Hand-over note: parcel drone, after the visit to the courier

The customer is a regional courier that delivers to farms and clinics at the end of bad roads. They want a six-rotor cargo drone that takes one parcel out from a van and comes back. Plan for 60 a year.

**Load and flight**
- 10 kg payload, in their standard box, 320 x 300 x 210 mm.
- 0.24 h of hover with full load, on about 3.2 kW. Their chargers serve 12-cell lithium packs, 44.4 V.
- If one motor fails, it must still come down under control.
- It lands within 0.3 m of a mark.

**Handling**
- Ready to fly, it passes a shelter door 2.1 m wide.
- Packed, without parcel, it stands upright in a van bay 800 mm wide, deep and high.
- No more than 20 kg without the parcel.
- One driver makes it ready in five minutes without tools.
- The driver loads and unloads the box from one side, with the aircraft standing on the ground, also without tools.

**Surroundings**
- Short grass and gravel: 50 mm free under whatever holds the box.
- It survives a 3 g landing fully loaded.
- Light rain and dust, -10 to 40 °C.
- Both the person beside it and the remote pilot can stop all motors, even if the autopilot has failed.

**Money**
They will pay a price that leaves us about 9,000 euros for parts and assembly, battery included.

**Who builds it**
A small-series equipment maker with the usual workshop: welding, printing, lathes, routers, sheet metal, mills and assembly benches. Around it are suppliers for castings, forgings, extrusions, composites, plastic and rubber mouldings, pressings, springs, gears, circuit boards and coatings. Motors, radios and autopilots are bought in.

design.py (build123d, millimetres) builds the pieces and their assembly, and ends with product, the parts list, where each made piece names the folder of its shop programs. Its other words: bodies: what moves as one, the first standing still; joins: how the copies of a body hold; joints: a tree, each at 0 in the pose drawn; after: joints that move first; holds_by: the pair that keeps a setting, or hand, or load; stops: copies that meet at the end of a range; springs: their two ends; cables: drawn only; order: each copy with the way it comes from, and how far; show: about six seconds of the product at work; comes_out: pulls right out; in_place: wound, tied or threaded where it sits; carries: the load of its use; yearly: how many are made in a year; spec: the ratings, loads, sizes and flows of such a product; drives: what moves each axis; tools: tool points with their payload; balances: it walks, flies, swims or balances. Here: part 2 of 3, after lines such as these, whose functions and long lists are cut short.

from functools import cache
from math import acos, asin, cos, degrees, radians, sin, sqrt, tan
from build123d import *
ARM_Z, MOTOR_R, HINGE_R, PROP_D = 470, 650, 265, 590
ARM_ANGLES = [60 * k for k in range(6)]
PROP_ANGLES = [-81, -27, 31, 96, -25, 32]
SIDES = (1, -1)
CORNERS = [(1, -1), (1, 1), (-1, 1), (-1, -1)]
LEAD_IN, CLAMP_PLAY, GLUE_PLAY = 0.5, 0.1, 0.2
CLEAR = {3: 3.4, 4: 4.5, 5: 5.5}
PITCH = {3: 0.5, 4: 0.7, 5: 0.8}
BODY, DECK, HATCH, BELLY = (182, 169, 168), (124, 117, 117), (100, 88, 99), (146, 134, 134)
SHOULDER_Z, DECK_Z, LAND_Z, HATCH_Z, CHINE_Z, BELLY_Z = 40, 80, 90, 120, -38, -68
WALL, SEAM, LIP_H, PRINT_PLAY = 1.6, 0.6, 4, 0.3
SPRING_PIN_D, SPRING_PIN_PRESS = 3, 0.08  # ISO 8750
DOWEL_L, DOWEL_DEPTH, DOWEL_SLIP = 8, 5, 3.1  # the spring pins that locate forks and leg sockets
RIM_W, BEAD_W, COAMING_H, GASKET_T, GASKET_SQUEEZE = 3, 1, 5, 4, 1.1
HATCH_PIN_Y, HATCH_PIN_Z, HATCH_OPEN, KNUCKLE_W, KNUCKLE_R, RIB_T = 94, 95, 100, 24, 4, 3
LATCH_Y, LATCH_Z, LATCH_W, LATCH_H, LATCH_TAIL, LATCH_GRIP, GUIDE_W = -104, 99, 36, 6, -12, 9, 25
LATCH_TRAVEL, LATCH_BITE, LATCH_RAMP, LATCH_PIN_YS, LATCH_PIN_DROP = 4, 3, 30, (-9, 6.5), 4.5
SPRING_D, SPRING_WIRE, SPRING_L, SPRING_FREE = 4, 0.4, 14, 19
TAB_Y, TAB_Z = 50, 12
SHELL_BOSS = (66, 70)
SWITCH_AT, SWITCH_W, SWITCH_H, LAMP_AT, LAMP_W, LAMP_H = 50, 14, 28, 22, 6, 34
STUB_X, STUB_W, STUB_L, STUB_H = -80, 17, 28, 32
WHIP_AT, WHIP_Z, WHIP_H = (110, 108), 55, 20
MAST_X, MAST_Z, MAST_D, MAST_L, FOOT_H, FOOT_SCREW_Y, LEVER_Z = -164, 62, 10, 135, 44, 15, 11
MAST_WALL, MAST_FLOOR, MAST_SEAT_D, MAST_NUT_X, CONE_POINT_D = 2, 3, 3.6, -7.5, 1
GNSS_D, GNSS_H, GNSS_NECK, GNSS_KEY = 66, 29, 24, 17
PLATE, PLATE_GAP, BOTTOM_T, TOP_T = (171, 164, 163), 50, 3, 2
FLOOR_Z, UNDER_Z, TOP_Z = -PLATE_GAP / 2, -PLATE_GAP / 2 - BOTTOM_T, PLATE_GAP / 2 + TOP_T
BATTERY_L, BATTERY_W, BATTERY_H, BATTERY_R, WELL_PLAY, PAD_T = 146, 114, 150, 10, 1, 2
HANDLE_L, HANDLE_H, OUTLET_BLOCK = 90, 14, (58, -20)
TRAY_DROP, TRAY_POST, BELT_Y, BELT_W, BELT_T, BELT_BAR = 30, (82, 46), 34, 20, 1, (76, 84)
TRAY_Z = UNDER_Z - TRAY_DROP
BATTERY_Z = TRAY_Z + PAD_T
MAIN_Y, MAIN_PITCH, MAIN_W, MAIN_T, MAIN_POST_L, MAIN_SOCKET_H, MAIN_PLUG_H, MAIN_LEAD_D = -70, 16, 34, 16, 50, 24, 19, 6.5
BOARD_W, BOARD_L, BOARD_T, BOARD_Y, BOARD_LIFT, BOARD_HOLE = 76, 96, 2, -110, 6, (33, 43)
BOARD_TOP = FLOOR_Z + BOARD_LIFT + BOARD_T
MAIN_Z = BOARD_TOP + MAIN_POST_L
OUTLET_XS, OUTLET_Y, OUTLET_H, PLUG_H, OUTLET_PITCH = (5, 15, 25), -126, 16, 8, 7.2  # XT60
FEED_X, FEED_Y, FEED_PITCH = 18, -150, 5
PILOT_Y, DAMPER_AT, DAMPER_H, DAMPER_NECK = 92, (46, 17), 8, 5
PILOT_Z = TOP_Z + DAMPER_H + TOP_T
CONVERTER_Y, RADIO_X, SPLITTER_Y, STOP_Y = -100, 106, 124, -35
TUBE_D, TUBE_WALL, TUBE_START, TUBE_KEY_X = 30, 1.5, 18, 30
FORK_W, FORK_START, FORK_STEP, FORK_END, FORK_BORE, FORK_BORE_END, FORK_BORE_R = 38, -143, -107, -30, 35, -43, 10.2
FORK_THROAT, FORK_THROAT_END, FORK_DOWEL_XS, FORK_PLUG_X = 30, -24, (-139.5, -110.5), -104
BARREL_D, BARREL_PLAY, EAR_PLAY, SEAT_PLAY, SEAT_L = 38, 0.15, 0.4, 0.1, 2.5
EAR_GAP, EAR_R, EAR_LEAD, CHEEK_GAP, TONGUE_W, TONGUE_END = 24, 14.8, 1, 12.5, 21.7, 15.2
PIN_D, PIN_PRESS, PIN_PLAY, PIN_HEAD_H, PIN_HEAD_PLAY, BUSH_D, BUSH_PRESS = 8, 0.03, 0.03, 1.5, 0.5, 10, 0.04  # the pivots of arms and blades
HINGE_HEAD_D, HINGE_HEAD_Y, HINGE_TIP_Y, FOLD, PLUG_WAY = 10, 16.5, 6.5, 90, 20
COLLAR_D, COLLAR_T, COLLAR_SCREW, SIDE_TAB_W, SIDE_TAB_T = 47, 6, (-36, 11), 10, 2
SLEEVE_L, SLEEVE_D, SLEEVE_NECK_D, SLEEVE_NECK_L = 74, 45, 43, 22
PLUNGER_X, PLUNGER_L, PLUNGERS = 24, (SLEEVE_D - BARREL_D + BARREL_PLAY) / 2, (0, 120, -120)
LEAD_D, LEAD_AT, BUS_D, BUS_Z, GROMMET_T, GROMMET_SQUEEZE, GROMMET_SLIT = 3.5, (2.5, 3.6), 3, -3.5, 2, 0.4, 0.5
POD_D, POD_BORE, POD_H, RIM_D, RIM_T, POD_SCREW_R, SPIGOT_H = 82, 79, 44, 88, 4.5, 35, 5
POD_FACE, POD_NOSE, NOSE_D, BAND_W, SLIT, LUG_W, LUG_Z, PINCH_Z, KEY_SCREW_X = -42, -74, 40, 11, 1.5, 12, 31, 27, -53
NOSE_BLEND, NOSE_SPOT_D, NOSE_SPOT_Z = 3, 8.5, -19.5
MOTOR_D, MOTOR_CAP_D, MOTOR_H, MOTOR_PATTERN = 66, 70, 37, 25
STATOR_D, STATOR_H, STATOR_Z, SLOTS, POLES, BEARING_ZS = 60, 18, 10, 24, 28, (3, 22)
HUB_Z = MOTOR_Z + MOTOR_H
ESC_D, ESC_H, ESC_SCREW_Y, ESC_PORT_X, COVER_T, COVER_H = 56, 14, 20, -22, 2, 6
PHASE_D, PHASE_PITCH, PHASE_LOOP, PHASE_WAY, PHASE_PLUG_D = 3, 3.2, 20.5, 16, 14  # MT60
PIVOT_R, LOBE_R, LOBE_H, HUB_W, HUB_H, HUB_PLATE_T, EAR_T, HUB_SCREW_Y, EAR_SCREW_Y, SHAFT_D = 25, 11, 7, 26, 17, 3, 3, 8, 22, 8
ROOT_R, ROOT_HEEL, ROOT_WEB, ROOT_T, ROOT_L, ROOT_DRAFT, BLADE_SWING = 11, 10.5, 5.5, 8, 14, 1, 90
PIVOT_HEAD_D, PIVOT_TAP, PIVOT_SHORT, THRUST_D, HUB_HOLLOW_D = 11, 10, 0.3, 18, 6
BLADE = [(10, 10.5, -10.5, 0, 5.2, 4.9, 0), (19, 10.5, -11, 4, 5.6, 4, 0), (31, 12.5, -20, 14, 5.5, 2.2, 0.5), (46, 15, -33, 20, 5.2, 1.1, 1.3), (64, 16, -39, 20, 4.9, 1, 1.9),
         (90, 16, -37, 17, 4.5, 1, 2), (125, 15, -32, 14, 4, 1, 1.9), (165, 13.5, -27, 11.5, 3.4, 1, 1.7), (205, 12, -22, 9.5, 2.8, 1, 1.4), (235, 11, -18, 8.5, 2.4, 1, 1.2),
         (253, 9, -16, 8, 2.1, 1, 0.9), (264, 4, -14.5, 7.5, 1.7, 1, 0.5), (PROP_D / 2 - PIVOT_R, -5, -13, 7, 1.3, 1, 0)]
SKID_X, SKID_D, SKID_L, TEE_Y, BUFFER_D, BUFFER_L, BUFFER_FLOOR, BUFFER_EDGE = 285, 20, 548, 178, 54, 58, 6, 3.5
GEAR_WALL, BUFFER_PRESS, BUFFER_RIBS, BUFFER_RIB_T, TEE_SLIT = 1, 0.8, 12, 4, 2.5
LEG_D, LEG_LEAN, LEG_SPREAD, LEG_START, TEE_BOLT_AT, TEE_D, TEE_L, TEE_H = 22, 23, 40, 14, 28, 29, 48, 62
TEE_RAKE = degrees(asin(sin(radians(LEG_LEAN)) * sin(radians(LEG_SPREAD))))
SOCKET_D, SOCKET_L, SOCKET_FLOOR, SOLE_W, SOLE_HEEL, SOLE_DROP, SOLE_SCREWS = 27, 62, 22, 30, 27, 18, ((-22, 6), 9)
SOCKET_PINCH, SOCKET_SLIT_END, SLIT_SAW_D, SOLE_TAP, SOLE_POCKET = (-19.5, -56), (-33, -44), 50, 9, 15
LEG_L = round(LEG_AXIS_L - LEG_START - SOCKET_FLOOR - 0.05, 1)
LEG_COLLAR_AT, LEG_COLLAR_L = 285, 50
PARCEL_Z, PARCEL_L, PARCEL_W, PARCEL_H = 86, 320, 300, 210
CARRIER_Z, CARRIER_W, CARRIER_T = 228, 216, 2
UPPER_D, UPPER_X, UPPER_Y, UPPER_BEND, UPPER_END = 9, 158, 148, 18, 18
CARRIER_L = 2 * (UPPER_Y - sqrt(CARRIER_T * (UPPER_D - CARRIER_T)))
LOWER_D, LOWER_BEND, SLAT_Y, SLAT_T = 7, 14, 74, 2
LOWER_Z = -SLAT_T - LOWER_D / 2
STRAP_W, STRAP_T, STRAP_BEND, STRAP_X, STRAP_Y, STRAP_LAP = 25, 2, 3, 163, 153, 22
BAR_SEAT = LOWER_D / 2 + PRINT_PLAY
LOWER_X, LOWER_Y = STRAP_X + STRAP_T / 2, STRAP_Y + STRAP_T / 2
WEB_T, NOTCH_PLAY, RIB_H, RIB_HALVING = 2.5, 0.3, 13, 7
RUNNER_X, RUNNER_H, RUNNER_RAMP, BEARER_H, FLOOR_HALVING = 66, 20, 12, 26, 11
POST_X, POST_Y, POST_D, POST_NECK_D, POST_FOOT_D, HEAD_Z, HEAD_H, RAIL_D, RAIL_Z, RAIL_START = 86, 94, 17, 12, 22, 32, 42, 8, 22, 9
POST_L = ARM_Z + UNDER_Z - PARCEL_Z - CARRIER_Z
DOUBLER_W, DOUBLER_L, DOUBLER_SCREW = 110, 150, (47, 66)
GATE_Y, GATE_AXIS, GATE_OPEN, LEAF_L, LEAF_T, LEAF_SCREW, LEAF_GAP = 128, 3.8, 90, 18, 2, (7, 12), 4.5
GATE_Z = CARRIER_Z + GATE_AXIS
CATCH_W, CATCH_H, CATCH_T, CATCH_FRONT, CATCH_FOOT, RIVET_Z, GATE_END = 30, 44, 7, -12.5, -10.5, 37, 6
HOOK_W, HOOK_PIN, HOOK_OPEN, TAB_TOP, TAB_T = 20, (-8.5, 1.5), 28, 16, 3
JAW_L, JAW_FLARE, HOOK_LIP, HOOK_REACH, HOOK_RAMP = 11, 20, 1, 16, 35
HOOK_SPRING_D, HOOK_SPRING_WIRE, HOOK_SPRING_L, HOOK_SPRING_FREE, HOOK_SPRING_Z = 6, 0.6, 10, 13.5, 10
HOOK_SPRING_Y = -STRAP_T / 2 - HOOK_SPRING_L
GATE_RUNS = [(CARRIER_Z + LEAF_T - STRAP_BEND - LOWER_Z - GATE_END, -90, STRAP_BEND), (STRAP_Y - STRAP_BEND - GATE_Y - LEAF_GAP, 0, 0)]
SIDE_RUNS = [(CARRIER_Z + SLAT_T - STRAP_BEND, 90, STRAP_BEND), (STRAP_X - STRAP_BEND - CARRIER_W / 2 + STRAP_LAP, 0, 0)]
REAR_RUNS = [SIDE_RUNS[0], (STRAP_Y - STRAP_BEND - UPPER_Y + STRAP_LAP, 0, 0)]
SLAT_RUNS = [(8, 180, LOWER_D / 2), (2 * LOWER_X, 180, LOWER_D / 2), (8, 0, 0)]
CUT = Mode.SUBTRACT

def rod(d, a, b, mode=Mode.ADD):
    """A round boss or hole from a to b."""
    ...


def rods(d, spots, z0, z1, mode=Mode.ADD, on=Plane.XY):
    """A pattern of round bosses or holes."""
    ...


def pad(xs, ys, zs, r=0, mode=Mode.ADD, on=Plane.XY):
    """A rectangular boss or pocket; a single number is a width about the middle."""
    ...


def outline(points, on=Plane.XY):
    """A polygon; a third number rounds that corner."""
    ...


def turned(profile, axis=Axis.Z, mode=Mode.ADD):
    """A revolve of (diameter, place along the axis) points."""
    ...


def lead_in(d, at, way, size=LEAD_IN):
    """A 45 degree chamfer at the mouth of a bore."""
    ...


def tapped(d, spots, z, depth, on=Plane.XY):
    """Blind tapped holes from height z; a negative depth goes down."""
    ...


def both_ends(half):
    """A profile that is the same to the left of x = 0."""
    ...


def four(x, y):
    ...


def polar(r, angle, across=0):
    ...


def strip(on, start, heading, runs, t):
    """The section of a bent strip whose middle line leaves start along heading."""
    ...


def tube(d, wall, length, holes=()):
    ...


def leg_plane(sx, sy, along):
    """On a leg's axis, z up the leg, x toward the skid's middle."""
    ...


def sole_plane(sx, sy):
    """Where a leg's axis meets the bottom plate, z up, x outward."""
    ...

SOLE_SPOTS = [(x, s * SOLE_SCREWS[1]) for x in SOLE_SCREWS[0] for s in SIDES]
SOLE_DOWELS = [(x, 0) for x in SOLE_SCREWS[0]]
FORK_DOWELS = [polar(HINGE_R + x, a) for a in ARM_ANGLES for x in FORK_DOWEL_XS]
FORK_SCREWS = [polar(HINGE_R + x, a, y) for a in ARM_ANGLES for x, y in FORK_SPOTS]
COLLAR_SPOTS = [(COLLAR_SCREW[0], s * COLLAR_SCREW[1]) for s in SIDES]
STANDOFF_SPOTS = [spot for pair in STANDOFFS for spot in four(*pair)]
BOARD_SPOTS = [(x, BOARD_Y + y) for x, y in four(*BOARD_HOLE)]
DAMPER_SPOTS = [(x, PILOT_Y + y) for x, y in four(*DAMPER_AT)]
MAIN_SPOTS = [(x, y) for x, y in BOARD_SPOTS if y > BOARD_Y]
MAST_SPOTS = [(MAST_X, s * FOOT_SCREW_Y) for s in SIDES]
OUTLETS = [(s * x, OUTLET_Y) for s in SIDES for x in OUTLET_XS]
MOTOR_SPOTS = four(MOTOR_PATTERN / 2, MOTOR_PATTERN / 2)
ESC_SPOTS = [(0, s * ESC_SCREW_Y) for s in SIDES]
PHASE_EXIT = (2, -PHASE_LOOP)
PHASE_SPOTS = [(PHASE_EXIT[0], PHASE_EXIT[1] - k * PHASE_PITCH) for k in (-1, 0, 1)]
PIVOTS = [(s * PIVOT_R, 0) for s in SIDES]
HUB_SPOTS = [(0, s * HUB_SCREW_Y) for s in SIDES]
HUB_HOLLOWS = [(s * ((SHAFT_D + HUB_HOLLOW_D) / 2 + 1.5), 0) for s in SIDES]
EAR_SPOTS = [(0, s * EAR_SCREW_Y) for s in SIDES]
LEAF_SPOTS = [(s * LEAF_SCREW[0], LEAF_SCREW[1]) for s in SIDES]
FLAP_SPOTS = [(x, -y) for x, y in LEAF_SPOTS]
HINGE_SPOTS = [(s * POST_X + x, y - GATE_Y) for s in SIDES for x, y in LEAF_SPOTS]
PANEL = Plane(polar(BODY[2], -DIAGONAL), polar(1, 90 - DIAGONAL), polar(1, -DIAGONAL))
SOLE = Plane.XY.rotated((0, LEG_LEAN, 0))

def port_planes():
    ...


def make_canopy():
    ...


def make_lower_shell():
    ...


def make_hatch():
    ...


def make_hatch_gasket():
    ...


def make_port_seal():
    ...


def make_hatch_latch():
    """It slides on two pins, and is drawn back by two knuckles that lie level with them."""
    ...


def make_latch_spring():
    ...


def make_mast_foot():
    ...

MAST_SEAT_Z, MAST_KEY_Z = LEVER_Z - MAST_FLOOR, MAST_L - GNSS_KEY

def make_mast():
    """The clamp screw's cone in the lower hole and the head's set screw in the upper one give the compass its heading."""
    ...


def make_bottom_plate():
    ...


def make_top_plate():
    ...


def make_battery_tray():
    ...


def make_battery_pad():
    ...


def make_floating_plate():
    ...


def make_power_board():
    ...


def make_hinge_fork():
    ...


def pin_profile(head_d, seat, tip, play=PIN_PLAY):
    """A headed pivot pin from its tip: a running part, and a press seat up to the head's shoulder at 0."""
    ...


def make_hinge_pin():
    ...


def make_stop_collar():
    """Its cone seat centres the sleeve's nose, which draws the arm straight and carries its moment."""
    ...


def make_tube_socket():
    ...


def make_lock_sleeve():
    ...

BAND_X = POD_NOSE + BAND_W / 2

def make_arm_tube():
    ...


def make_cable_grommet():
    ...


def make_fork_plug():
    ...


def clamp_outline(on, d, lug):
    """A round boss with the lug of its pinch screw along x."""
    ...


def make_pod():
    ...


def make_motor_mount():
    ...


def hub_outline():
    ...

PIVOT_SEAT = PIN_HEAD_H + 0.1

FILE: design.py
def make_hub():
    with BuildPart() as p:
        with BuildSketch() as s:
            add(hub_outline())
            SlotCenterToCenter(2 * EAR_SCREW_Y, 10, rotation=90)
            fillet([v for v in s.vertices() if abs(abs(v.Y) - HUB_W / 2) < 0.01], 3.5)
        extrude(amount=EAR_T)
        extrude(hub_outline(), HUB_H)
        for side in SIDES:
            pad((side * (PIVOT_R - ROOT_R - 0.2), side * 2 * PIVOT_R), 2 * HUB_W, (LOBE_H, HUB_H), mode=CUT)
        rods(PIN_D, PIVOTS, 0, LOBE_H, CUT)
        rods(PIVOT_HEAD_D + PIN_HEAD_PLAY, PIVOTS, 0, PIVOT_SEAT, CUT)  # the pins' heads lie shut in between hub and bell
        rods(SHAFT_D, [(0, 0)], 0, HUB_H, CUT)  # pilot on the motor's spigot
        lead_in(SHAFT_D, (0, 0, 0), (0, 0, 1))
        rods(CLEAR[3], HUB_SPOTS + EAR_SPOTS, 0, HUB_H, CUT)
        rods(HUB_HOLLOW_D, HUB_HOLLOWS, 0, HUB_H, CUT)  # lightening holes
    return p.part


def make_hub_plate():
    with BuildPart() as p:
        extrude(hub_outline(), HUB_PLATE_T)
        rods(PIN_D, PIVOTS, 0, HUB_PLATE_T, CUT)
        rods(CLEAR[3], HUB_SPOTS, 0, HUB_PLATE_T, CUT)
    return p.part


PIVOT_PIN = pin_profile(PIVOT_HEAD_D, LOBE_H - PIVOT_SEAT, HUB_H + HUB_PLATE_T - PIVOT_SHORT - PIVOT_SEAT)


def make_blade_pin():
    """It carries the blade's pull, 1.5 kN at full speed, in double shear; the screw in its end only draws the cheeks on to the root."""
    tip = PIVOT_PIN[0][1]
    with BuildPart() as p:
        turned([*PIVOT_PIN, (5 - PITCH[5], -PIN_HEAD_H), (5 - PITCH[5], tip - PIVOT_TAP), (5, tip - PIVOT_TAP), (5, tip)])
    return p.part


def mean_line(f, lead, trail, pitch, camber):
    """The point at the share f of a blade's chord."""
    y = lead + (trail - lead) * f
    return y, y * tan(radians(pitch)) + 4 * camber * f * (1 - f)


def blade_section(x, lead, trail, pitch, thick, land, camber):
    """A cambered airfoil, thickest at a third of its chord."""
    swell = [(0, 0), (0.1, 0.65), (0.33, 1), (0.65, 0.68), (1, 0)]
    middle = [(*mean_line(f, lead, trail, pitch, camber), h * (thick - land)) for f, h in swell]
    upper = [(y, z + land / 2 + 0.75 * h) for y, z, h in middle]
    lower = [(y, z - land / 2 - 0.25 * h) for y, z, h in middle]
    steps = [f for f, _ in swell]
    with BuildSketch(Plane.YZ.offset(x)) as s:
        with BuildLine():
            add(Edge.make_spline([Vector(v) for v in upper], parameters=steps))
            add(Edge.make_spline([Vector(v) for v in lower], parameters=steps))
            Line(upper[0], lower[0])
            Line(upper[-1], lower[-1])
        make_face()
    return s.sketch


@cache
def make_blade_ccw():
    with BuildPart() as p:
        with BuildSketch():
            Circle(ROOT_R)
            Rectangle(2 * ROOT_HEEL, 2 * ROOT_L, mode=Mode.INTERSECT)  # flat for the gate
            with Locations((ROOT_L / 2, 0)):
                Rectangle(ROOT_L, 2 * ROOT_R)
        extrude(amount=ROOT_WEB / 2, both=True, taper=ROOT_DRAFT)
        with BuildSketch():  # the raised eye, which the washers grip
            Circle(THRUST_D / 2)
        extrude(amount=ROOT_T / 2, both=True, taper=ROOT_DRAFT)
        loft([blade_section(*row) for row in BLADE])
        rods(BUSH_D, [(0, 0)], -ROOT_T, ROOT_T, CUT)  # seat of the bronze bush
    return p.part


def make_blade_cw():
    blade = make_blade_ccw()
    with BuildPart() as p:
        mirror(blade, Plane.XZ)
    return p.part


# ---- Landing gear
def sole_outline(on, play=0):
    with BuildSketch(on) as s:
        with Locations((-(SOLE_HEEL + play) / 2, 0)):
            Rectangle(SOLE_HEEL + play, SOLE_W + 2 * play)
        fillet(s.vertices().group_by(Axis.X)[0], 5 + play)
        Circle(SOLE_W / 2 + play)
    return s.sketch


def make_leg_socket():
    with BuildPart() as p:
        extrude(sole_outline(Plane.XY.offset(-SOLE_DROP)), 2 * SOLE_DROP)
        split(bisect_by=SOLE, keep=Keep.BOTTOM)
        extrude(clamp_outline(Plane((0, 0, -SOCKET_L), (-1, 0, 0), (0, 0, 1)), SOCKET_D, 4 - SOCKET_PINCH[0]), SOCKET_L - SOLE_DROP)
        rods(LEG_D + CLAMP_PLAY, [(0, 0)], -SOCKET_L, -SOCKET_FLOOR, CUT)
        lead_in(LEG_D + CLAMP_PLAY, (0, 0, -SOCKET_L), (0, 0, 1))
        with BuildSketch(Plane.XZ):
            SlotCenterPoint((SOCKET_SLIT_END[0], -SOCKET_L), SOCKET_SLIT_END, SLIT_SAW_D)
        extrude(amount=SLIT / 2, both=True, mode=CUT)
        rods(CLEAR[3], [SOCKET_PINCH], -LUG_W, LUG_W, CUT, Plane.XZ)
        tapped(4, SOLE_SPOTS, 0, -SOLE_TAP, SOLE)
        rods(SPRING_PIN_D, SOLE_DOWELS, 0, -DOWEL_DEPTH, CUT, SOLE)
        pad((SOLE_SCREWS[0][0] + 4.5, SOLE_SCREWS[0][1] - 4.5), SOLE_W - 6, (-SOLE_POCKET, 0), 4.5, CUT, SOLE)
    return p.part


def make_leg():
    at = TEE_BOLT_AT - LEG_START
    return tube(LEG_D, GEAR_WALL, LEG_L, [(3.2, (-LEG_D, 0, at), (LEG_D, 0, at))])


def make_skid():
    return tube(SKID_D, GEAR_WALL, SKID_L)


TEE_STEM, TEE_PINCH_Z = Plane.XY.rotated((0, TEE_RAKE, 0)), -17.5


def make_skid_tee():
    end, bolt = TEE_L / 2, Plane(TEE_STEM.location * Pos(0, 0, TEE_BOLT_AT) * Rot(0, 90, 0))
    with BuildPart() as p:
        half = [(TEE_D - 1.5, end - 5), (TEE_D + 1, end - 4), (TEE_D + 1, end - 1), (TEE_D - 1, end), (0, end)]
        turned(half + [(d, -x) for d, x in half[::-1]], Axis.X)
        stem = [(0, 0), (TEE_D - 7, 0), (TEE_D - 6, 9), (TEE_D, 23, 20), (TEE_D, TEE_H - 4), (TEE_D + 2, TEE_H - 3), (TEE_D + 2, TEE_H, 1.2), (0, TEE_H)]
        revolve(outline([(d / 2, *rest) for d, *rest in stem], Plane(TEE_STEM.location * Plane.XZ.location)), Axis((0, 0, 0), TEE_STEM.z_dir))
        rods(8, [(0, 0)], -15, 15, on=bolt)
        pad(12, LUG_W, (TEE_PINCH_Z - 4.5, 0), 2)
        rods(SKID_D + PRINT_PLAY, [(0, 0)], -end, end, CUT, Plane.YZ)
        rods(LEG_D + PRINT_PLAY, [(0, 0)], LEG_START, TEE_H, CUT, TEE_STEM)
        lead_in(LEG_D + PRINT_PLAY, TEE_STEM.z_dir * TEE_H, -TEE_STEM.z_dir)
        for s in SIDES:
            lead_in(SKID_D + PRINT_PLAY, (s * end, 0, 0), (-s, 0, 0))
        pad(TEE_L, TEE_SLIT, (-TEE_D, 0), mode=CUT)
        rods(CLEAR[3], [(0, TEE_PINCH_Z)], -LUG_W, LUG_W, CUT, Plane.XZ)
        rods(CLEAR[3], [(0, 0)], -15, 15, CUT, bolt)
    return p.part


def make_leg_collar():
    end = LEG_COLLAR_L / 2
    with BuildPart() as p:
        turned([(0, -end), (TEE_D - 2, -end), (TEE_D, 1 - end), (TEE_D, end - 1), (TEE_D - 2, end), (0, end)])
        with BuildSketch(Plane.XZ) as s:  # lashing hook
            Polygon((12, -4), (20, -2), (30, -8), (44, -4), (44, 6), (38, 6), (37, 1), (31, 0), (22, 8), (12, 12), align=None)
            fillet(s.vertices(), 2)
        extrude(amount=4, both=True)
        rods(LEG_D + PRINT_PLAY, [(0, 0)], -end, end, CUT)
        lead_in(LEG_D + PRINT_PLAY, (0, 0, -end), (0, 0, 1))
    return p.part


def make_buffer():
    mouth, cap = BUFFER_FLOOR - BUFFER_L, BUFFER_FLOOR - 1.5
    with BuildPart() as p:
        turned([(0, mouth), (BUFFER_D, mouth), (BUFFER_D, cap), (0, cap)])
        fillet(p.edges().filter_by(GeomType.CIRCLE), BUFFER_EDGE)
        turned([(0, cap), (29, cap), (27, BUFFER_FLOOR), (0, BUFFER_FLOOR)])
        turned([(BUFFER_D, -4), (BUFFER_D - 1, -5), (BUFFER_D, -6)], mode=CUT)
        rods(SKID_D - BUFFER_PRESS, [(0, 0)], mouth, 0, CUT)
        lead_in(SKID_D - BUFFER_PRESS, (0, 0, mouth), (0, 0, 1), 1)
        turned([(SKID_D + 5, mouth), (BUFFER_D - 7.5, mouth), (BUFFER_D - 8.5, 0), (SKID_D + 6, 0)], mode=CUT)
        with BuildSketch(Plane.XY.offset(mouth + 8)):
            with PolarLocations((SKID_D + BUFFER_D) / 4, BUFFER_RIBS):
                Rectangle(13, BUFFER_RIB_T)
        extrude(amount=-mouth - 8)
    return p.part


# ---- Cage
POST_OUTSIDE = [(POST_NECK_D - 1, POST_L), (POST_NECK_D, POST_L - 0.5), (POST_NECK_D, HEAD_Z), (POST_D, HEAD_Z), (POST_D, 3), (POST_FOOT_D - 1, 3), (POST_FOOT_D, 2.5), (POST_FOOT_D, 0)]
POST_TAP = 12


def make_cage_post():
    with BuildPart() as p:
        turned([(0, POST_L), *POST_OUTSIDE, (0, 0)])
        tapped(5, [(0, 0)], 0, POST_TAP)
        tapped(5, [(0, 0)], POST_L, -POST_TAP)
    return p.part


def make_post_head():
    top = POST_L - HEAD_Z - 0.2
    with BuildPart() as p:
        pad(20, 20, (0, HEAD_H), 2)
        pad((-14, 30), 26, (HEAD_H - 13, HEAD_H), 2)
        pad((-21, 0), 14, (RAIL_Z - 7, RAIL_Z + 7))
        pad(14, 42, (RAIL_Z - 7, RAIL_Z + 7), 2)
        rods(POST_D + 2, [(0, 0)], HEAD_H, top)
        rods(POST_NECK_D + PRINT_PLAY, [(0, 0)], 0, top, CUT)
        lead_in(POST_NECK_D + PRINT_PLAY, (0, 0, 0), (0, 0, 1), 0.8)
        for x, y in ((-1, 0), (0, 1), (0, -1)):
            rod(RAIL_D + PRINT_PLAY, (x * RAIL_START, y * RAIL_START, RAIL_Z), (x * 21, y * 21, RAIL_Z), CUT)
            lead_in(RAIL_D + PRINT_PLAY, (x * 21, y * 21, RAIL_Z), (-x, -y, 0))
    return p.part


CROSS_RAIL_L, SIDE_RAIL_L = 2 * (POST_X - RAIL_START) - 1, 2 * (POST_Y - RAIL_START) - 1


def make_cross_rail():
    return tube(RAIL_D, GEAR_WALL, CROSS_RAIL_L)


def make_side_rail():
    return tube(RAIL_D, GEAR_WALL, SIDE_RAIL_L)


def make_carrier_plate():
    zs = (0, CARRIER_T)
    with BuildPart() as p:
        pad(CARRIER_W, CARRIER_L, zs, 3)
        for sx, sy in CORNERS:
            pad((sx * 62, sx * 96), (sy * 22, sy * 74), zs, 6, CUT)
            pad((sx * 8, sx * 56), (sy * 86, sy * 93), zs, 3, CUT)
            pad((sx * 8, sx * 50), (sy * 104, sy * 111), zs, 3, CUT)
        for s in SIDES:
            pad(72, (s * 8, s * 56), zs, 6, CUT)
            pad(5, (s * 116, s * 136), zs, 2, CUT)
        rods(CLEAR[5], four(POST_X, POST_Y), *zs, CUT)
        rods(CLEAR[3], HINGE_SPOTS + four(*DOUBLER_SCREW), *zs, CUT)
    return p.part


def make_doubler_plate():
    zs = (0, CARRIER_T)
    with BuildPart() as p:
        pad(DOUBLER_W, DOUBLER_L, zs, 4)
        for s in SIDES:
            pad(64, (s * 10, s * 46), zs, 5, CUT)
            pad(56, (s * 58, s * 65), zs, 3, CUT)
        rods(CLEAR[3], four(*DOUBLER_SCREW), *zs, CUT)
    return p.part


def make_upper_frame():
    with BuildPart() as p:
        with BuildLine() as path:
            FilletPolyline((-UPPER_X, UPPER_END), (-UPPER_X, -UPPER_Y), (UPPER_X, -UPPER_Y), (UPPER_X, UPPER_END), radius=UPPER_BEND)
        with BuildSketch(Plane((-UPPER_X, UPPER_END, 0), z_dir=(0, -1, 0))):
            Circle(UPPER_D / 2)
        sweep(path=path.wire())
    return p.part


WELD_GAP = 0.5  # root gap of the ring's butt weld


def make_lower_frame():
    with BuildPart() as p:
        with BuildLine() as path:
            FilletPolyline(*both_ends([(-WELD_GAP / 2, LOWER_Y), (-LOWER_X, LOWER_Y), (-LOWER_X, -LOWER_Y)]), radius=LOWER_BEND)
        with BuildSketch(Plane((-WELD_GAP / 2, LOWER_Y, 0), z_dir=(-1, 0, 0))):
            Circle(LOWER_D / 2)
        sweep(path=path.wire())
    return p.part


def make_slat():
    with BuildPart() as p:
        extrude(strip(Plane.XZ, (LOWER_X - SLAT_RUNS[0][0], -(LOWER_D + SLAT_T) / 2), (1, 0), SLAT_RUNS, SLAT_T), STRAP_W / 2, both=True)
    return p.part


def web(half, notches):
    """An upright web, drawn flat; each notch is its middle, its width and its two heights."""
    with BuildPart() as p:
        extrude(outline(both_ends(half)), WEB_T, dir=(0, 0, 1))
        for x, w, ys in notches:
            pad((x - (w + NOTCH_PLAY) / 2, x + (w + NOTCH_PLAY) / 2), ys, (0, WEB_T), mode=CUT)
    return p.part


def make_runner():
    """The parcel slides on its edge, which rises from under the bar's top and lies flush with the slats."""
    end = LOWER_Y - LOWER_D / 2
    half = [(end - RUNNER_RAMP, 0), (end, -SLAT_T - 0.5), (end, -SLAT_T - LOWER_D), (20, -RUNNER_H)]
    return web(half, [*[(s * SLAT_Y, STRAP_W, (-SLAT_T, 1)) for s in SIDES], (0, WEB_T, (-BEARER_H, -FLOOR_HALVING))])


def make_bearer():
    """It takes the runners' load to the side straps, so that the floor stands while the gates are open."""
    end = LOWER_X - LOWER_D / 2
    half = [(end, -SLAT_T), (end, -SLAT_T - LOWER_D), (RUNNER_X + 10, -BEARER_H)]
    return web(half, [(s * RUNNER_X, WEB_T, (-FLOOR_HALVING, 0)) for s in SIDES])


RIB_X = (CARRIER_W + WEB_T) / 2


def make_cross_rib():
    """Under the side straps; heights from the carrier's top."""
    end, step = UPPER_X - UPPER_D / 2, (CARRIER_W + NOTCH_PLAY) / 2
    half = [(step, -CARRIER_T), (step, 0), (end, 0), (end, 2 - UPPER_D), (RIB_X + 10, -RIB_H)]
    return web(half, [(s * RIB_X, WEB_T, (-RIB_H, -RIB_HALVING)) for s in SIDES])


def make_side_rib():
    end = UPPER_Y - UPPER_D / 2
    return web([(end, 0), (end, -UPPER_D), (POST_Y / 2, -RIB_H)], [(0, WEB_T, (-RIB_HALVING, 1))])


def make_side_strap():
    with BuildPart() as p:
        extrude(strip(Plane.XZ, (LOWER_X, -SLAT_T - CARRIER_Z), (0, 1), SIDE_RUNS, STRAP_T), STRAP_W / 2, both=True)
    return p.part


def make_rear_strap():
    with BuildPart() as p:
        extrude(strip(Plane.YZ, (LOWER_Y, -SLAT_T - CARRIER_Z), (0, 1), REAR_RUNS, STRAP_T), STRAP_W / 2, both=True)
    return p.part


GATE_FOOT = (GATE_Y - LOWER_Y, LOWER_Z + GATE_END - GATE_Z)


def make_gate_strap():
    with BuildPart() as p:
        extrude(strip(Plane.YZ, GATE_FOOT, (0, 1), GATE_RUNS, STRAP_T), STRAP_W / 2, both=True)
        rods(3.1, [(0, LOWER_Z + RIVET_Z - GATE_Z)], 0, 2 * STRAP_W, CUT, Plane.XZ)
        rods(CLEAR[3], FLAP_SPOTS, -GATE_AXIS, GATE_AXIS, CUT)
    return p.part


def make_catch_body():
    """Its flared jaws take the bar, which is the gate's stop, and carry the floor's front edge."""
    face, back, top = -STRAP_T / 2, STRAP_T / 2, -STRAP_T / 2 - CATCH_T
    jaw = -BAR_SEAT - (JAW_L - 1.5) * tan(radians(JAW_FLARE))
    side = [(back, CATCH_H), (top, CATCH_H, 2), (top, TAB_TOP + 12), (CATCH_FRONT, TAB_TOP + 4), (CATCH_FRONT, CATCH_FOOT, 2), (JAW_L, CATCH_FOOT), (JAW_L, jaw),
            (1.5, -BAR_SEAT), (PRINT_PLAY, -BAR_SEAT), (PRINT_PLAY, BAR_SEAT), (back, BAR_SEAT + 0.7)]
    pressed = HOOK_PIN[0] + polar(CATCH_FRONT + TAB_T - HOOK_PIN[0], -HOOK_OPEN, TAB_TOP - HOOK_PIN[1])[0]
    with BuildPart() as p:
        extrude(outline(side, Plane.YZ), CATCH_W / 2, both=True)
        rods(2 * BAR_SEAT, [(PRINT_PLAY, 0)], -CATCH_W, CATCH_W, CUT, Plane.YZ)
        pad(STRAP_W + 2 * PRINT_PLAY, (face, back), (GATE_END - PRINT_PLAY, CATCH_H), mode=CUT)
        # Room for the hook; its tab stops on the wall behind, through which the spring reaches the strap
        pad(HOOK_W + 2 * PRINT_PLAY, (CATCH_FRONT, pressed), (0, TAB_TOP + 1), mode=CUT)
        pad(HOOK_W + 2 * PRINT_PLAY, (CATCH_FRONT, JAW_L), (CATCH_FOOT, BAR_SEAT), mode=CUT)
        rods(HOOK_SPRING_D + 0.6, [(0, HOOK_SPRING_Z)], 0, CATCH_T, CUT, Plane.XZ)
        rods(SPRING_PIN_D, [HOOK_PIN], -CATCH_W, CATCH_W, CUT, Plane.YZ)
        rods(3.1, [(0, RIVET_Z)], 0, -CATCH_FRONT, CUT, Plane.XZ)
    return p.part


def make_catch_hook():
    """A sprung rocker that snaps up behind the bar. The bar pulls below its pin, so a load keeps it shut; a thumb on the flush tab opens it."""
    sole, lip = CATCH_FOOT - 2.5, BAR_SEAT + 1
    nose = HOOK_LIP - (HOOK_REACH - lip) * tan(radians(HOOK_RAMP))
    side = [(CATCH_FRONT, TAB_TOP, 1), (CATCH_FRONT, sole, 3), (HOOK_REACH - 6, sole), (HOOK_REACH, nose - 2), (HOOK_REACH, nose), (lip, HOOK_LIP), (BAR_SEAT, HOOK_LIP), (BAR_SEAT, 0),
            (-BAR_SEAT, 0), (HOOK_PIN[0] + 3, HOOK_PIN[1] + 3), (CATCH_FRONT + TAB_T, HOOK_PIN[1] + 5), (CATCH_FRONT + TAB_T, TAB_TOP)]
    with BuildPart() as p:
        extrude(outline(side, Plane.YZ), HOOK_W / 2, both=True)
        pad(CATCH_W, (-2, 6), (sole, CATCH_FOOT))  # wings, which stop under the body's jaws
        rods(2 * BAR_SEAT, [(0, 0)], -CATCH_W, CATCH_W, CUT, Plane.YZ)
        rods(CLEAR[3], [HOOK_PIN], -CATCH_W, CATCH_W, CUT, Plane.YZ)
        rods(HOOK_SPRING_D + 0.6, [(0, HOOK_SPRING_Z)], -HOOK_PIN[0], -HOOK_SPRING_Y, CUT, Plane.XZ)
    return p.part


def make_catch_spring():
    return tube(HOOK_SPRING_D, HOOK_SPRING_WIRE, HOOK_SPRING_L)  # the coil's envelope


# ---- Bought units
def make_motor_stator():
    with BuildPart() as p:
        turned([(22, 0), (MOTOR_D + 2, 0), (MOTOR_D + 2, 3.5, 1.5), (MOTOR_D - 2, 3.5), (MOTOR_D - 2, 6.5), (26, 6.5), (26, STATOR_Z + STATOR_H), (22, STATOR_Z + STATOR_H),
                (22, BEARING_ZS[1]), (19, BEARING_ZS[1]), (19, BEARING_ZS[0] + 6), (22, BEARING_ZS[0] + 6)])
        with BuildSketch(Plane.XY.offset(STATOR_Z)):
            Circle(20)
            with PolarLocations(STATOR_D / 2 - 6, SLOTS):
                Rectangle(11, 2.4)
            with PolarLocations(STATOR_D / 2 - 0.7, SLOTS):
                Rectangle(1, 6)
            Circle(13, mode=CUT)
        extrude(amount=STATOR_H)
        rods(4, MOTOR_SPOTS, 0, 6.5, CUT)
        with BuildSketch():  # the phase leads come down from the winding here
            SlotCenterPoint(PHASE_EXIT, PHASE_SPOTS[0], PHASE_D + 0.5)
        extrude(amount=6.5, mode=CUT)
    return p.part


def make_motor_winding():
    with BuildPart() as p:
        with BuildSketch(Plane.XY.offset(STATOR_Z - 2.5)):
            with PolarLocations(24.5, SLOTS):
                Rectangle(8, 5)
        extrude(amount=STATOR_H + 5)
        with BuildSketch(Plane.XY.offset(STATOR_Z)):
            with PolarLocations(24.5, SLOTS):
                Rectangle(9, 2.4)
        extrude(amount=STATOR_H, mode=CUT)
        turned([(43, 6.5), (49, 6.5), (49, STATOR_Z - 2), (43, STATOR_Z - 2)])
    return p.part


def make_motor_bell():
    top, seat = MOTOR_H, BEARING_ZS[1] + 6
    with BuildPart() as p:
        turned([(0, 1), (13, 1), (13, BEARING_ZS[0]), (10, BEARING_ZS[0]), (10, seat), (13, seat), (13, seat + 1), (24, seat + 1), (24, top - 5.5),
                (MOTOR_D - 2, top - 5.5), (MOTOR_D - 2, 7), (MOTOR_D, 7), (MOTOR_D, top - 9), (MOTOR_CAP_D, top - 8, 1), (MOTOR_CAP_D, top, 2.5),
                (SHAFT_D - 0.04, top), (SHAFT_D - 0.04, top + 3.5), (SHAFT_D - 1, top + 4), (0, top + 4)])
        with BuildSketch(Plane.XY.offset(STATOR_Z)):
            with PolarLocations(STATOR_D / 2 + 1.3, POLES):
                Rectangle(2, 5.5)
        extrude(amount=STATOR_H)
        rods(3, HUB_SPOTS + EAR_SPOTS, seat, top, CUT)
    return p.part


SUPPLY_Z, PHASE_Z, PHASE_MOUTH = LEAD_AT[1] + POD_H / 2, ESC_H + PHASE_PLUG_D / 2, -1  # the sockets on the speed controller


def xt60_section(on):
    return outline([(-4, -7.8), (4, -7.8), (4, 5), (1.5, 7.8), (-1.5, 7.8), (-4, 5)], on)


def mt60_section(on):
    """Three poles in a round body, with a flat for a key."""
    with BuildSketch(on) as s:
        Circle(PHASE_PLUG_D / 2)
        with Locations((0, 1.5)):
            Rectangle(PHASE_PLUG_D, PHASE_PLUG_D, mode=Mode.INTERSECT)
    return s.sketch


def plug(section):
    """A plug's body from z = 0, and its nose that enters the socket."""
    with BuildPart() as p:
        extrude(section(Plane.XY), PLUG_H, dir=(0, 0, 1))
        extrude(offset(section(Plane.XY), -1), 6, dir=(0, 0, -1))
    return p.part


SUPPLY_PORT = Plane((ESC_PORT_X, 0, SUPPLY_Z), (0, 0, 1), (-1, 0, 0))
PHASE_PORT = Plane((PHASE_LOOP, PHASE_MOUTH, PHASE_Z), (-1, 0, 0), (0, 1, 0))


def make_speed_controller():
    with BuildPart() as p:
        turned([(0, 0), (ESC_D, 0), (ESC_D, ESC_H - 1), (ESC_D - 2, ESC_H), (0, ESC_H)])
        pad((ESC_PORT_X, ESC_PORT_X + 10), 16, (ESC_H, SUPPLY_Z + 4))
        pad((PHASE_LOOP - 7, PHASE_LOOP + 7), (PHASE_MOUTH - 9, PHASE_MOUTH), (ESC_H - 1, PHASE_Z + 7))
        for port, section in ((SUPPLY_PORT, xt60_section), (PHASE_PORT, mt60_section)):
            extrude(offset(section(port), -1), 6, dir=-port.z_dir, mode=CUT)
        rods(12.5, [(2, s * 9) for s in SIDES], ESC_H, ESC_H + 18)
        rods(3, ESC_SPOTS, 0, 7, CUT)
    return p.part


def make_position_light():
    with BuildPart() as p:
        turned([(0, 0), (22, 0), (22, -11), (17, -15), (0, -15)])
    return p.part


def make_battery():
    x, y = OUTLET_BLOCK
    with BuildPart() as p:
        pad(BATTERY_L, BATTERY_W, (0, BATTERY_H), BATTERY_R)
        chamfer(p.edges().group_by(Axis.Z)[0], 3)
        # Carrying handle over a pocket for the fingers, and the block where the leads come out
        pad(HANDLE_L, (BATTERY_H - 10, BATTERY_H + HANDLE_H), 14, 5, on=Plane.XZ)
        pad(HANDLE_L - 14, 40, (BATTERY_H - HANDLE_H, BATTERY_H + HANDLE_H - 6), 5, CUT)
        pad((x - 11, x + 7), (y, y + 16), (BATTERY_H, BATTERY_H + 18), 2)
    return p.part


def make_battery_strap():
    """Over the battery, with an eye round a bar of the top plate at each end."""
    top, (inner, outer) = BATTERY_Z + BATTERY_H, BELT_BAR
    with BuildPart() as p:
        for grow, mode in ((BELT_T, Mode.ADD), (0, CUT)):
            half = [(BATTERY_L / 2 + grow, top + grow), (BATTERY_L / 2 + grow, TOP_Z + 12), (inner - BELT_T + grow, TOP_Z + BELT_T)]
            extrude(outline(both_ends(half), Plane.XZ), BELT_W / 2, both=True, mode=mode)
        for s in SIDES:
            pad((s * (inner - BELT_T), s * (outer + BELT_T)), BELT_W, (PLATE_GAP / 2 - BELT_T, TOP_Z + BELT_T + 0.5))
            pad((s * inner, s * outer), BELT_W, (PLATE_GAP / 2, TOP_Z), mode=CUT)
        pad(18, BELT_W + 5, (top, top + 4), 2)
    return p.part


def main_section(on):
    """Two power poles and four signal pins; one chamfered end is the key."""
    w, t = MAIN_W / 2, MAIN_T / 2
    return outline([(w, -t, 3), (w, t, 3), (5 - w, t), (-w, t - 5), (-w, 5 - t), (5 - w, -t)], on)


def make_main_socket():
    with BuildPart() as p:
        pad(BOARD_W, MAIN_T, (0, 3), 4)
        extrude(main_section(Plane.XY), MAIN_SOCKET_H, dir=(0, 0, 1))
        extrude(offset(main_section(Plane.XY.offset(MAIN_SOCKET_H)), -1.5), 12, dir=(0, 0, -1), mode=CUT)
        rods(CLEAR[3], [(x, y - MAIN_Y) for x, y in MAIN_SPOTS], 0, 3, CUT)
    return p.part

def make_main_plug():
    with BuildPart() as p:
        extrude(main_section(Plane.XY), MAIN_PLUG_H, dir=(0, 0, 1))
        extrude(offset(main_section(Plane.XY), -1.5), 12, dir=(0, 0, -1))
        pad(MAIN_W + 8, MAIN_T - 6, (MAIN_PLUG_H - 4, MAIN_PLUG_H), 2)  # finger ledges
    return p.part


def xt60(height):
    with BuildPart() as p:
        extrude(xt60_section(Plane.XY), height)
    return p.part


def make_hinge_leaf():
    with BuildPart() as p:
        pad(STRAP_W, (0, LEAF_L), (-GATE_AXIS, LEAF_T - GATE_AXIS))
        rods(7, [(0, 0)], -STRAP_W / 2, STRAP_W / 2, on=Plane.YZ)
        pad(12, (0, 7), (-GATE_AXIS, 0))  # the open stop
        pad(12.4, (-GATE_AXIS, GATE_AXIS + 0.2), 2 * GATE_AXIS, mode=CUT)
        rods(4, [(0, 0)], -STRAP_W / 2, STRAP_W / 2, on=Plane.YZ)
        rods(CLEAR[3], LEAF_SPOTS, -GATE_AXIS, 0, CUT)
    return p.part


def make_hinge_flap():
    with BuildPart() as p:
        pad(STRAP_W, (-LEAF_L, -LEAF_GAP), (-GATE_AXIS, LEAF_T - GATE_AXIS))
        pad(12, (-LEAF_GAP, -1), (-GATE_AXIS + 0.2, LEAF_T - GATE_AXIS))
        rods(7, [(0, 0)], -6, 6, on=Plane.YZ)
        pad(12, (-2, 0), (0, 6.5))
        rods(4.04, [(0, 0)], -6, 6, CUT, Plane.YZ)
        rods(3, FLAP_SPOTS, -GATE_AXIS, 0, CUT)
    return p.part


def case(length, width, height, r=2):
    with BuildPart() as p:
        pad(length, width, (0, height), r)
        chamfer(p.edges().group_by(Axis.Z)[-1], r / 2)
    return p.part


def make_flight_controller():
    with BuildPart() as p:
        pad(78, 42, (0, 14), 3)
        pad(38, 38, (14, 28), 3)
    return p.part


def panel_unit(w, h, proud):
    """A unit whose grooved rim slides into the notch of the shells."""
    with BuildPart() as p:
        pad(w + 3, h + 3, (0.1, 3), 1.5)
        pad(w - 0.2, h - 0.2, (-WALL - 0.1, 0.1))
        pad(w + 3, h + 3, (-9, -WALL - 0.1), 1.5)
        pad(w - 3, h - 10, (3, proud), 1)
        rods(w / 3, [(0, s * (h / 2 - 2)) for s in SIDES], 3, 4)
    return p.part


def make_gnss_head():
    body, seam = GNSS_D - 1.6, GNSS_H - 5
    with BuildPart() as p:
        turned([(0, 0), (MAST_D + 0.1, 0), (MAST_D + 0.1, -GNSS_NECK), (13.5, -GNSS_NECK), (15.5, -12, 16), (30, 0), (GNSS_D, 0, 2.5), (GNSS_D, 4), (body, 5),
                (body, seam), (GNSS_D, seam), (GNSS_D, GNSS_H, 2.5), (0, GNSS_H)])
        rod(3, (0, 0, -GNSS_KEY), (-MAST_D, 0, -GNSS_KEY), CUT)
    return p.part


def make_stub_antenna():
    with BuildPart() as p:
        pad(STUB_W, STUB_L, (0, STUB_H), 2.5)
        chamfer(p.edges().group_by(Axis.Z)[-1], 1)
        pad(STUB_W - 10, STUB_L - 12, (STUB_H - 2, STUB_H), 2, CUT)
        rods(6, [(0, 0)], -7, 0)
    return p.part


def make_whip_antenna():
    with BuildPart() as p:
        turned([(0, -10), (4, -10), (4, 0), (7, 0), (7, 3), (4, 5), (4, WHIP_H - 4), (6, WHIP_H - 3), (6, WHIP_H), (0, WHIP_H)])
    return p.part


def make_mast_lever():
    with BuildPart() as p:
        turned([(0, 0), (CONE_POINT_D, 0), (4, 2 - CONE_POINT_D / 2), (4, 14), (7, 14), (7, 38), (9, 38), (9, 46), (0, 46)])
        rod(4.5, (4, 0, 42), (-32, 0, 42))
    return p.part


def make_parcel():
    with BuildPart() as p:
        pad(PARCEL_L, PARCEL_W, (0, PARCEL_H))
        fillet(p.edges(), 2)
        pad(PARCEL_L - 4, PARCEL_W - 4, (2, PARCEL_H - 2), mode=CUT)
    return p.part


def shank(d, length):
    return [(0, -length), (0.76 * d, -length), (d, 0.12 * d - length), (d, 0)]


def hex_socket(across, top, depth):
    with BuildSketch(Plane.XY.offset(top)) as s:
        RegularPolygon(across / 2, 6, major_radius=False)
    extrude(s.sketch, -depth, mode=CUT)


@cache
def button_screw(d, length):
    with BuildPart() as p:  # ISO 7380
        turned([*shank(d, length), (1.9 * d, 0), (1.9 * d, 0.08 * d), (1.72 * d, 0.22 * d), (0.78 * d, 0.55 * d), (0, 0.55 * d)])
        hex_socket(d / 2 + 0.5, 0.55 * d, 0.35 * d)
    return p.part


@cache
def cap_screw(length):
    with BuildPart() as p:  # ISO 4762 M3
        turned([*shank(3, length), (5.5, 0), (5.5, 2.7), (5, 3), (0, 3)])
        hex_socket(2.5, 3, 1.6)
    return p.part


def set_screw(d, length):
    with BuildPart() as p:  # ISO 4026
        turned([*shank(d, length), (0, 0)])
        hex_socket(d / 2, 0, 0.39 * length)
    return p.part


def make_plunger():
    with BuildPart() as p:  # the sprung ball drops 0.25 into a detent of the socket, and is drawn pushed back
        turned([(0, 0), (0.4, 0), (1.1, 0.25), (3, 0.25), (3, PLUNGER_L), (7, PLUNGER_L), (7, PLUNGER_L + 0.6), (4, PLUNGER_L + 1.8), (0, PLUNGER_L + 1.8)])
        hex_socket(2, PLUNGER_L + 1.8, 1.2)
    return p.part


def nut(across, bore, height, collar=0):
    with BuildPart() as p:
        with BuildSketch():
            RegularPolygon(across / 2, 6, major_radius=False)
        extrude(amount=height)
        if collar:
            turned([(0, height), (across - 0.3, height), (across - 1.1, height + collar), (0, height + collar)])
        rods(bore, [(0, 0)], 0, height + collar, CUT)
    return p.part


def spring_pin(length):
    d, bore = SPRING_PIN_D + SPRING_PIN_PRESS, 0.6 * SPRING_PIN_D
    with BuildPart() as p:  # ISO 8750
        turned([(bore, 0), (0.9 * d, 0), (d, 0.9), (d, length - 0.9), (0.9 * d, length), (bore, length)])
    return p.part


def standoff(d, thread, length):
    with BuildPart() as p:
        turned([(0, 10), (thread, 10), (thread, 0), (d, 0), (d, length), (thread, length), (thread, length - 10), (0, length - 10)])
    return p.part


def spacer(length, stud, thread):
    with BuildPart() as p:
        with BuildSketch():
            RegularPolygon(5.5 / 2, 6, major_radius=False)
        extrude(amount=length)
        turned([*shank(3, stud), (0, 0)])
        rods(3, [(0, 0)], length - thread, length, CUT)
    return p.part


def make_insert(d, length):
    with BuildPart() as p:
        turned([(d, -length), (d + 1, -length), (d + 1, 0), (d, 0)])
    return p.part


def make_rivet():
    grip, dome = CATCH_T + STRAP_T, [(0, 1.8), (1.8, 1.7), (3.9, 1.1), (5.3, 0), (3, 0)]
    with BuildPart() as p:  # named by its grip, as set: the blank is 3 x 14
        turned(dome + [(d, -grip - z) for d, z in dome[::-1]])
    return p.part


def make_hinge_bush():
    with BuildPart() as p:
        turned([(PIN_D, -4.5), (BUSH_D - 0.6, -4.5), (BUSH_D + BUSH_PRESS, -4), (BUSH_D + BUSH_PRESS, 0), (15, 0), (15, 1), (PIN_D + 1, 1), (PIN_D, 0.5)])
    return p.part


def make_blade_bush():
    half = [(PIN_D, ROOT_T / 2 - 0.4), (PIN_D + 0.6, ROOT_T / 2 - 0.1), (BUSH_D - 0.6, ROOT_T / 2 - 0.1), (BUSH_D + BUSH_PRESS, ROOT_T / 2 - 0.4)]
    with BuildPart() as p:
        turned(half + [(d, -z) for d, z in half[::-1]])
    return p.part


def make_damper():
    half = [(11, DAMPER_H / 2 - 2.5), (8, DAMPER_H / 2), (DAMPER_NECK, DAMPER_H / 2), (DAMPER_NECK, DAMPER_H / 2 + TOP_T), (6.4, DAMPER_H / 2 + TOP_T), (4.5, DAMPER_H / 2 + TOP_T + 2), (2, DAMPER_H / 2 + TOP_T + 2)]
    with BuildPart() as p:
        turned(half + [(d, -z) for d, z in half[::-1]])
    return p.part


def make_pod_seal():
    with BuildPart() as p:
        Torus(77.5 / 2, 1.5 / 2)
    return p.part


if __name__ == "__main__":
    body, cage = Pos(0, 0, ARM_Z), Pos(0, 0, PARCEL_Z)
    flip, along_x, along_y = Rot(180, 0, 0), Rot(0, 90, 0), Rot(-90, 0, 0)
    hinges = [body * Rot(0, 0, a) * Pos(HINGE_R, 0, 0) for a in ARM_ANGLES]
    pods = [body * Rot(0, 0, a) * Pos(MOTOR_R, 0, 0) for a in ARM_ANGLES]
    hubs = [pod * Pos(0, 0, HUB_Z) * Rot(0, 0, turn - a) for pod, a, turn in zip(pods, ARM_ANGLES, PROP_ANGLES)]
    pivots = [[hub * Rot(0, 0, a) * Pos(PIVOT_R, 0, LOBE_H) for a in (0, 180)] for hub in hubs]
    sockets = [sole_plane(*c).location * Rot(0, -LEG_LEAN, 0) for c in CORNERS]
    legs = [leg_plane(*c, 0).location for c in CORNERS]
    tees = [leg * Rot(0, -TEE_RAKE, 0) for leg in legs]
    faces = [cage * Pos(s * POST_X, 0, 0) for s in SIDES]
    gates = [face * Pos(0, -GATE_Y, GATE_Z) for face in faces]
    catches = [face * Pos(0, -LOWER_Y, LOWER_Z) for face in faces]
    carrier, mast = cage * Pos(0, 0, CARRIER_Z), body * Pos(MAST_X, 0, MAST_Z)
    tabs = [body * Pos(sx * BODY[0], sy * TAB_Y, TAB_Z) * Rot(0, 90 * sx, 0) for sx, sy in CORNERS]
    pinches = [at * along_y for at in [pod * Pos(BAND_X, 0, PINCH_Z) for pod in pods] + [at * Pos(SOCKET_PINCH[0], 0, SOCKET_PINCH[1]) for at in sockets] + [tee * Pos(0, 0, TEE_PINCH_Z) for tee in tees]]
    cage_screws = [(*spot, LEAF_T) for spot in HINGE_SPOTS] + [(*spot, CARRIER_T) for spot in four(*DOUBLER_SCREW)]
    across, along = Plane.XZ.offset(-WEB_T / 2).location, Plane.YZ.offset(-WEB_T / 2).location
    both_sides = [Rot(-90 * s, 0, 0) for s in SIDES]
    locknut = nut(5.5, 3, 2.4, 1.6)

    def each(piece, places, *shifts):
        return [place * shift * piece for place in places for shift in shifts or [Pos()]]

    def at(spots, z, turn=Pos()):
        return [Pos(x, y, z) * turn for x, y in spots]

    assembly = Compound(children=[
        body * Pos(0, 0, UNDER_Z) * make_bottom_plate(),  # Bottom plate-1
        body * Pos(0, 0, PLATE_GAP / 2) * make_top_plate(),  # Top plate-1
        *each(standoff(6, 3, PLATE_GAP), [body], *at(STANDOFF_SPOTS, FLOOR_Z)),  # Standoff
        *each(button_screw(3, 8), [body], *at(STANDOFF_SPOTS, UNDER_Z, flip), *at(STANDOFF_SPOTS, TOP_Z)),  # Standoff screw
        *each(make_hinge_fork(), hinges),  # Hinge fork
        *each(spring_pin(DOWEL_L), [body], *at(FORK_DOWELS, FLOOR_Z + DOWEL_DEPTH, flip), *at(FORK_DOWELS, PLATE_GAP / 2 - DOWEL_DEPTH)),  # Fork dowel
        *each(button_screw(4, 10), [body], *at(FORK_SCREWS, UNDER_Z, flip), *at(FORK_SCREWS, TOP_Z)),  # Fork screw
        *each(make_port_seal(), [body * on.location for on in port_planes()], Pos(0, 0, -1 - GASKET_T)),  # Port seal
        *each(make_fork_plug(), hinges, Pos(FORK_PLUG_X, 0, 0) * along_x),  # Fork plug
        body * make_lower_shell(),  # Lower shell-1
        *each(make_insert(3, 4), [body], *at(four(*SHELL_BOSS), UNDER_Z)),  # Shell insert
        *each(make_insert(3, 4), tabs, Pos(0, 0, -WALL - 0.1)),  # Shell insert
        *each(button_screw(3, 8), [body], *at(four(*SHELL_BOSS), FLOOR_Z)),  # Shell screw
        body * make_canopy(),  # Canopy-1
        *each(cap_screw(8), tabs),  # Canopy screw
        body * make_hatch(),  # Hatch-1
        body * Pos(0, 0, LAND_Z) * make_hatch_gasket(),  # Hatch gasket-1
        body * Pos(-20, HATCH_PIN_Y, HATCH_PIN_Z) * along_x * spring_pin(40),  # Hatch pin-1
        body * Pos(0, LATCH_Y, LATCH_Z) * make_hatch_latch(),  # Hatch latch-1
        body * Pos(0, LATCH_Y - SPRING_L / 2, LATCH_Z) * along_y * make_latch_spring(),  # Latch spring-1
        *each(spring_pin(LATCH_W), [body], *at([(-LATCH_W / 2, LATCH_Y + y) for y in LATCH_PIN_YS], LATCH_Z - LATCH_PIN_DROP, along_x)),  # Latch pin
        body * Pos(STUB_X, 0, HATCH_Z) * make_stub_antenna(),  # Stub antenna-1
        body * Pos(STUB_X, 0, HATCH_Z - WALL) * flip * nut(10, 6, 3),  # Antenna nut-1
        body * Pos(*WHIP_AT, WHIP_Z) * make_whip_antenna(),  # Whip antenna-1
        body * PANEL.location * Pos(SWITCH_AT, 0, 0) * panel_unit(SWITCH_W, SWITCH_H, 6),  # Arming switch-1
        body * PANEL.location * Pos(LAMP_AT, 0, 0) * panel_unit(LAMP_W, LAMP_H, 4),  # Status light-1
        mast * make_mast_foot(),  # Mast foot-1
        *each(make_insert(3, 4), [body], *at(MAST_SPOTS, MAST_Z)),  # Mast insert
        *each(button_screw(3, 10), [body], *at(MAST_SPOTS, MAST_Z + 5)),  # Mast screw
        mast * Pos(MAST_NUT_X, 0, LEVER_Z) * Rot(0, -90, 0) * nut(7, 4, 3.2),  # Mast nut-1
        mast * Pos((MAST_SEAT_D - CONE_POINT_D - MAST_D) / 2, 0, LEVER_Z) * Rot(0, -90, 0) * make_mast_lever(),  # Mast clamp screw-1
        mast * Pos(0, 0, MAST_FLOOR) * make_mast(),  # Mast-1
        mast * Pos(0, 0, MAST_FLOOR + MAST_L) * make_gnss_head(),  # GNSS head-1
        mast * Pos(-MAST_D / 2 - 2.2, 0, MAST_FLOOR + MAST_KEY_Z) * Rot(0, -90, 0) * set_screw(3, 4),  # Head screw-1
        body * Pos(0, 0, TRAY_Z - BOTTOM_T) * make_battery_tray(),  # Battery tray-1
        *each(standoff(8, 4, TRAY_DROP), [body], *at(four(*TRAY_POST), TRAY_Z)),  # Tray standoff
        *each(button_screw(4, 10), [body], *at(four(*TRAY_POST), FLOOR_Z), *at(four(*TRAY_POST), TRAY_Z - BOTTOM_T, flip)),  # Tray screw
        body * Pos(0, 0, TRAY_Z) * make_battery_pad(),  # Battery pad-1
        body * Pos(0, 0, BATTERY_Z) * make_battery(),  # Battery-1
        *each(make_battery_strap(), [body], *at([(0, s * BELT_Y) for s in SIDES], 0)),  # Battery strap
        body * Pos(0, MAIN_Y, MAIN_Z + MAIN_SOCKET_H) * make_main_plug(),  # Main plug-1
        body * Pos(0, MAIN_Y, MAIN_Z) * make_main_socket(),  # Main socket-1
        *each(spacer(MAIN_POST_L, 6, 8), [body], *at(MAIN_SPOTS, BOARD_TOP)),  # Socket post
        *each(button_screw(3, 8), [body], *at(MAIN_SPOTS, MAIN_Z + 3)),  # Plug screw
        body * Pos(0, BOARD_Y, FLOOR_Z + BOARD_LIFT) * make_power_board(),  # Power board-1
        *each(spacer(BOARD_LIFT, 8, 4.8), [body], *at(BOARD_SPOTS, FLOOR_Z)),  # Board spacer
        *each(button_screw(3, 6), [body], *at([spot for spot in BOARD_SPOTS if spot not in MAIN_SPOTS], BOARD_TOP)),  # Board screw
        *each(locknut, [body], *at(BOARD_SPOTS, UNDER_Z, flip)),  # Board nut
        *each(xt60(OUTLET_H), [body], *at(OUTLETS, BOARD_TOP, Rot(0, 0, 180))),  # Arm outlet
        *each(xt60(PLUG_H), [body], *at(OUTLETS, BOARD_TOP + OUTLET_H, Rot(0, 0, 180))),  # Arm plug
        body * Pos(0, SPLITTER_Y, FLOOR_Z) * case(64, 22, 10),  # CAN splitter-1
        body * Pos(FEED_X, CONVERTER_Y, TOP_Z) * case(26, 36, 14),  # Converter 5 V-1
        body * Pos(-FEED_X, CONVERTER_Y, TOP_Z) * case(26, 36, 14),  # Converter 12 V-1
        body * Pos(-RADIO_X, 0, TOP_Z) * case(32, 54, 16),  # Data radio-1
        body * Pos(RADIO_X, 0, TOP_Z) * case(26, 44, 14),  # Control receiver-1
        body * Pos(RADIO_X, STOP_Y, TOP_Z) * case(26, 12, 10),  # Stop receiver-1
        *each(make_damper(), [body], *at(DAMPER_SPOTS, TOP_Z + DAMPER_H / 2)),  # Damper
        body * Pos(0, PILOT_Y, TOP_Z + DAMPER_H) * make_floating_plate(),  # Floating plate-1
        body * Pos(0, PILOT_Y, PILOT_Z) * make_flight_controller(),  # Flight controller-1
        *each(make_stop_collar(), hinges),  # Stop collar
        *each(button_screw(3, 8), hinges, *at(COLLAR_SPOTS, FORK_W / 2 + 3)),  # Collar screw
        *each(button_screw(3, 6), hinges, *[side * Pos(COLLAR_SCREW[0], 0, FORK_W / 2 + SIDE_TAB_T) for side in both_sides]),  # Tab screw
        *each(make_hinge_pin(), hinges, *[side * Pos(0, 0, HINGE_HEAD_Y) * flip for side in both_sides]),  # Hinge pin
        *each(make_hinge_bush(), hinges, *[side * Pos(0, 0, TONGUE_W / 2) for side in both_sides]),  # Hinge bush
        *each(make_tube_socket(), hinges),  # Tube socket
        *each(set_screw(4, 5), hinges, *[side * Pos(TUBE_KEY_X, 0, BARREL_D / 2 - 0.3) for side in both_sides]),  # Tube screw
        *each(make_lock_sleeve(), hinges),  # Lock sleeve
        *each(make_plunger(), hinges, *[Rot(a, 0, 0) * Pos(PLUNGER_X, 0, SLEEVE_D / 2 - PLUNGER_L) for a in PLUNGERS]),  # Sleeve plunger
        *each(make_arm_tube(), hinges, Pos(TUBE_START, 0, 0) * along_x),  # Arm tube
        *each(make_pod(), pods),  # Pod
        *each(make_cable_grommet(), pods, Pos(POD_FACE - GROMMET_T, 0, 0) * along_x),  # Cable grommet
        *each(button_screw(4, 8), pods, Pos(KEY_SCREW_X, 0, POD_H / 2)),  # Key screw
        *each(button_screw(4, 6), pods, Pos(BAND_X, 0, NOSE_SPOT_Z) * flip),  # Band screw
        *each(cap_screw(18), pinches, Pos(0, 0, LUG_W / 2)),  # Pinch screw
        *each(locknut, pinches, Pos(0, 0, -LUG_W / 2) * flip),  # Pinch nut
        *each(make_motor_mount(), pods, Pos(0, 0, POD_H / 2)),  # Motor mount
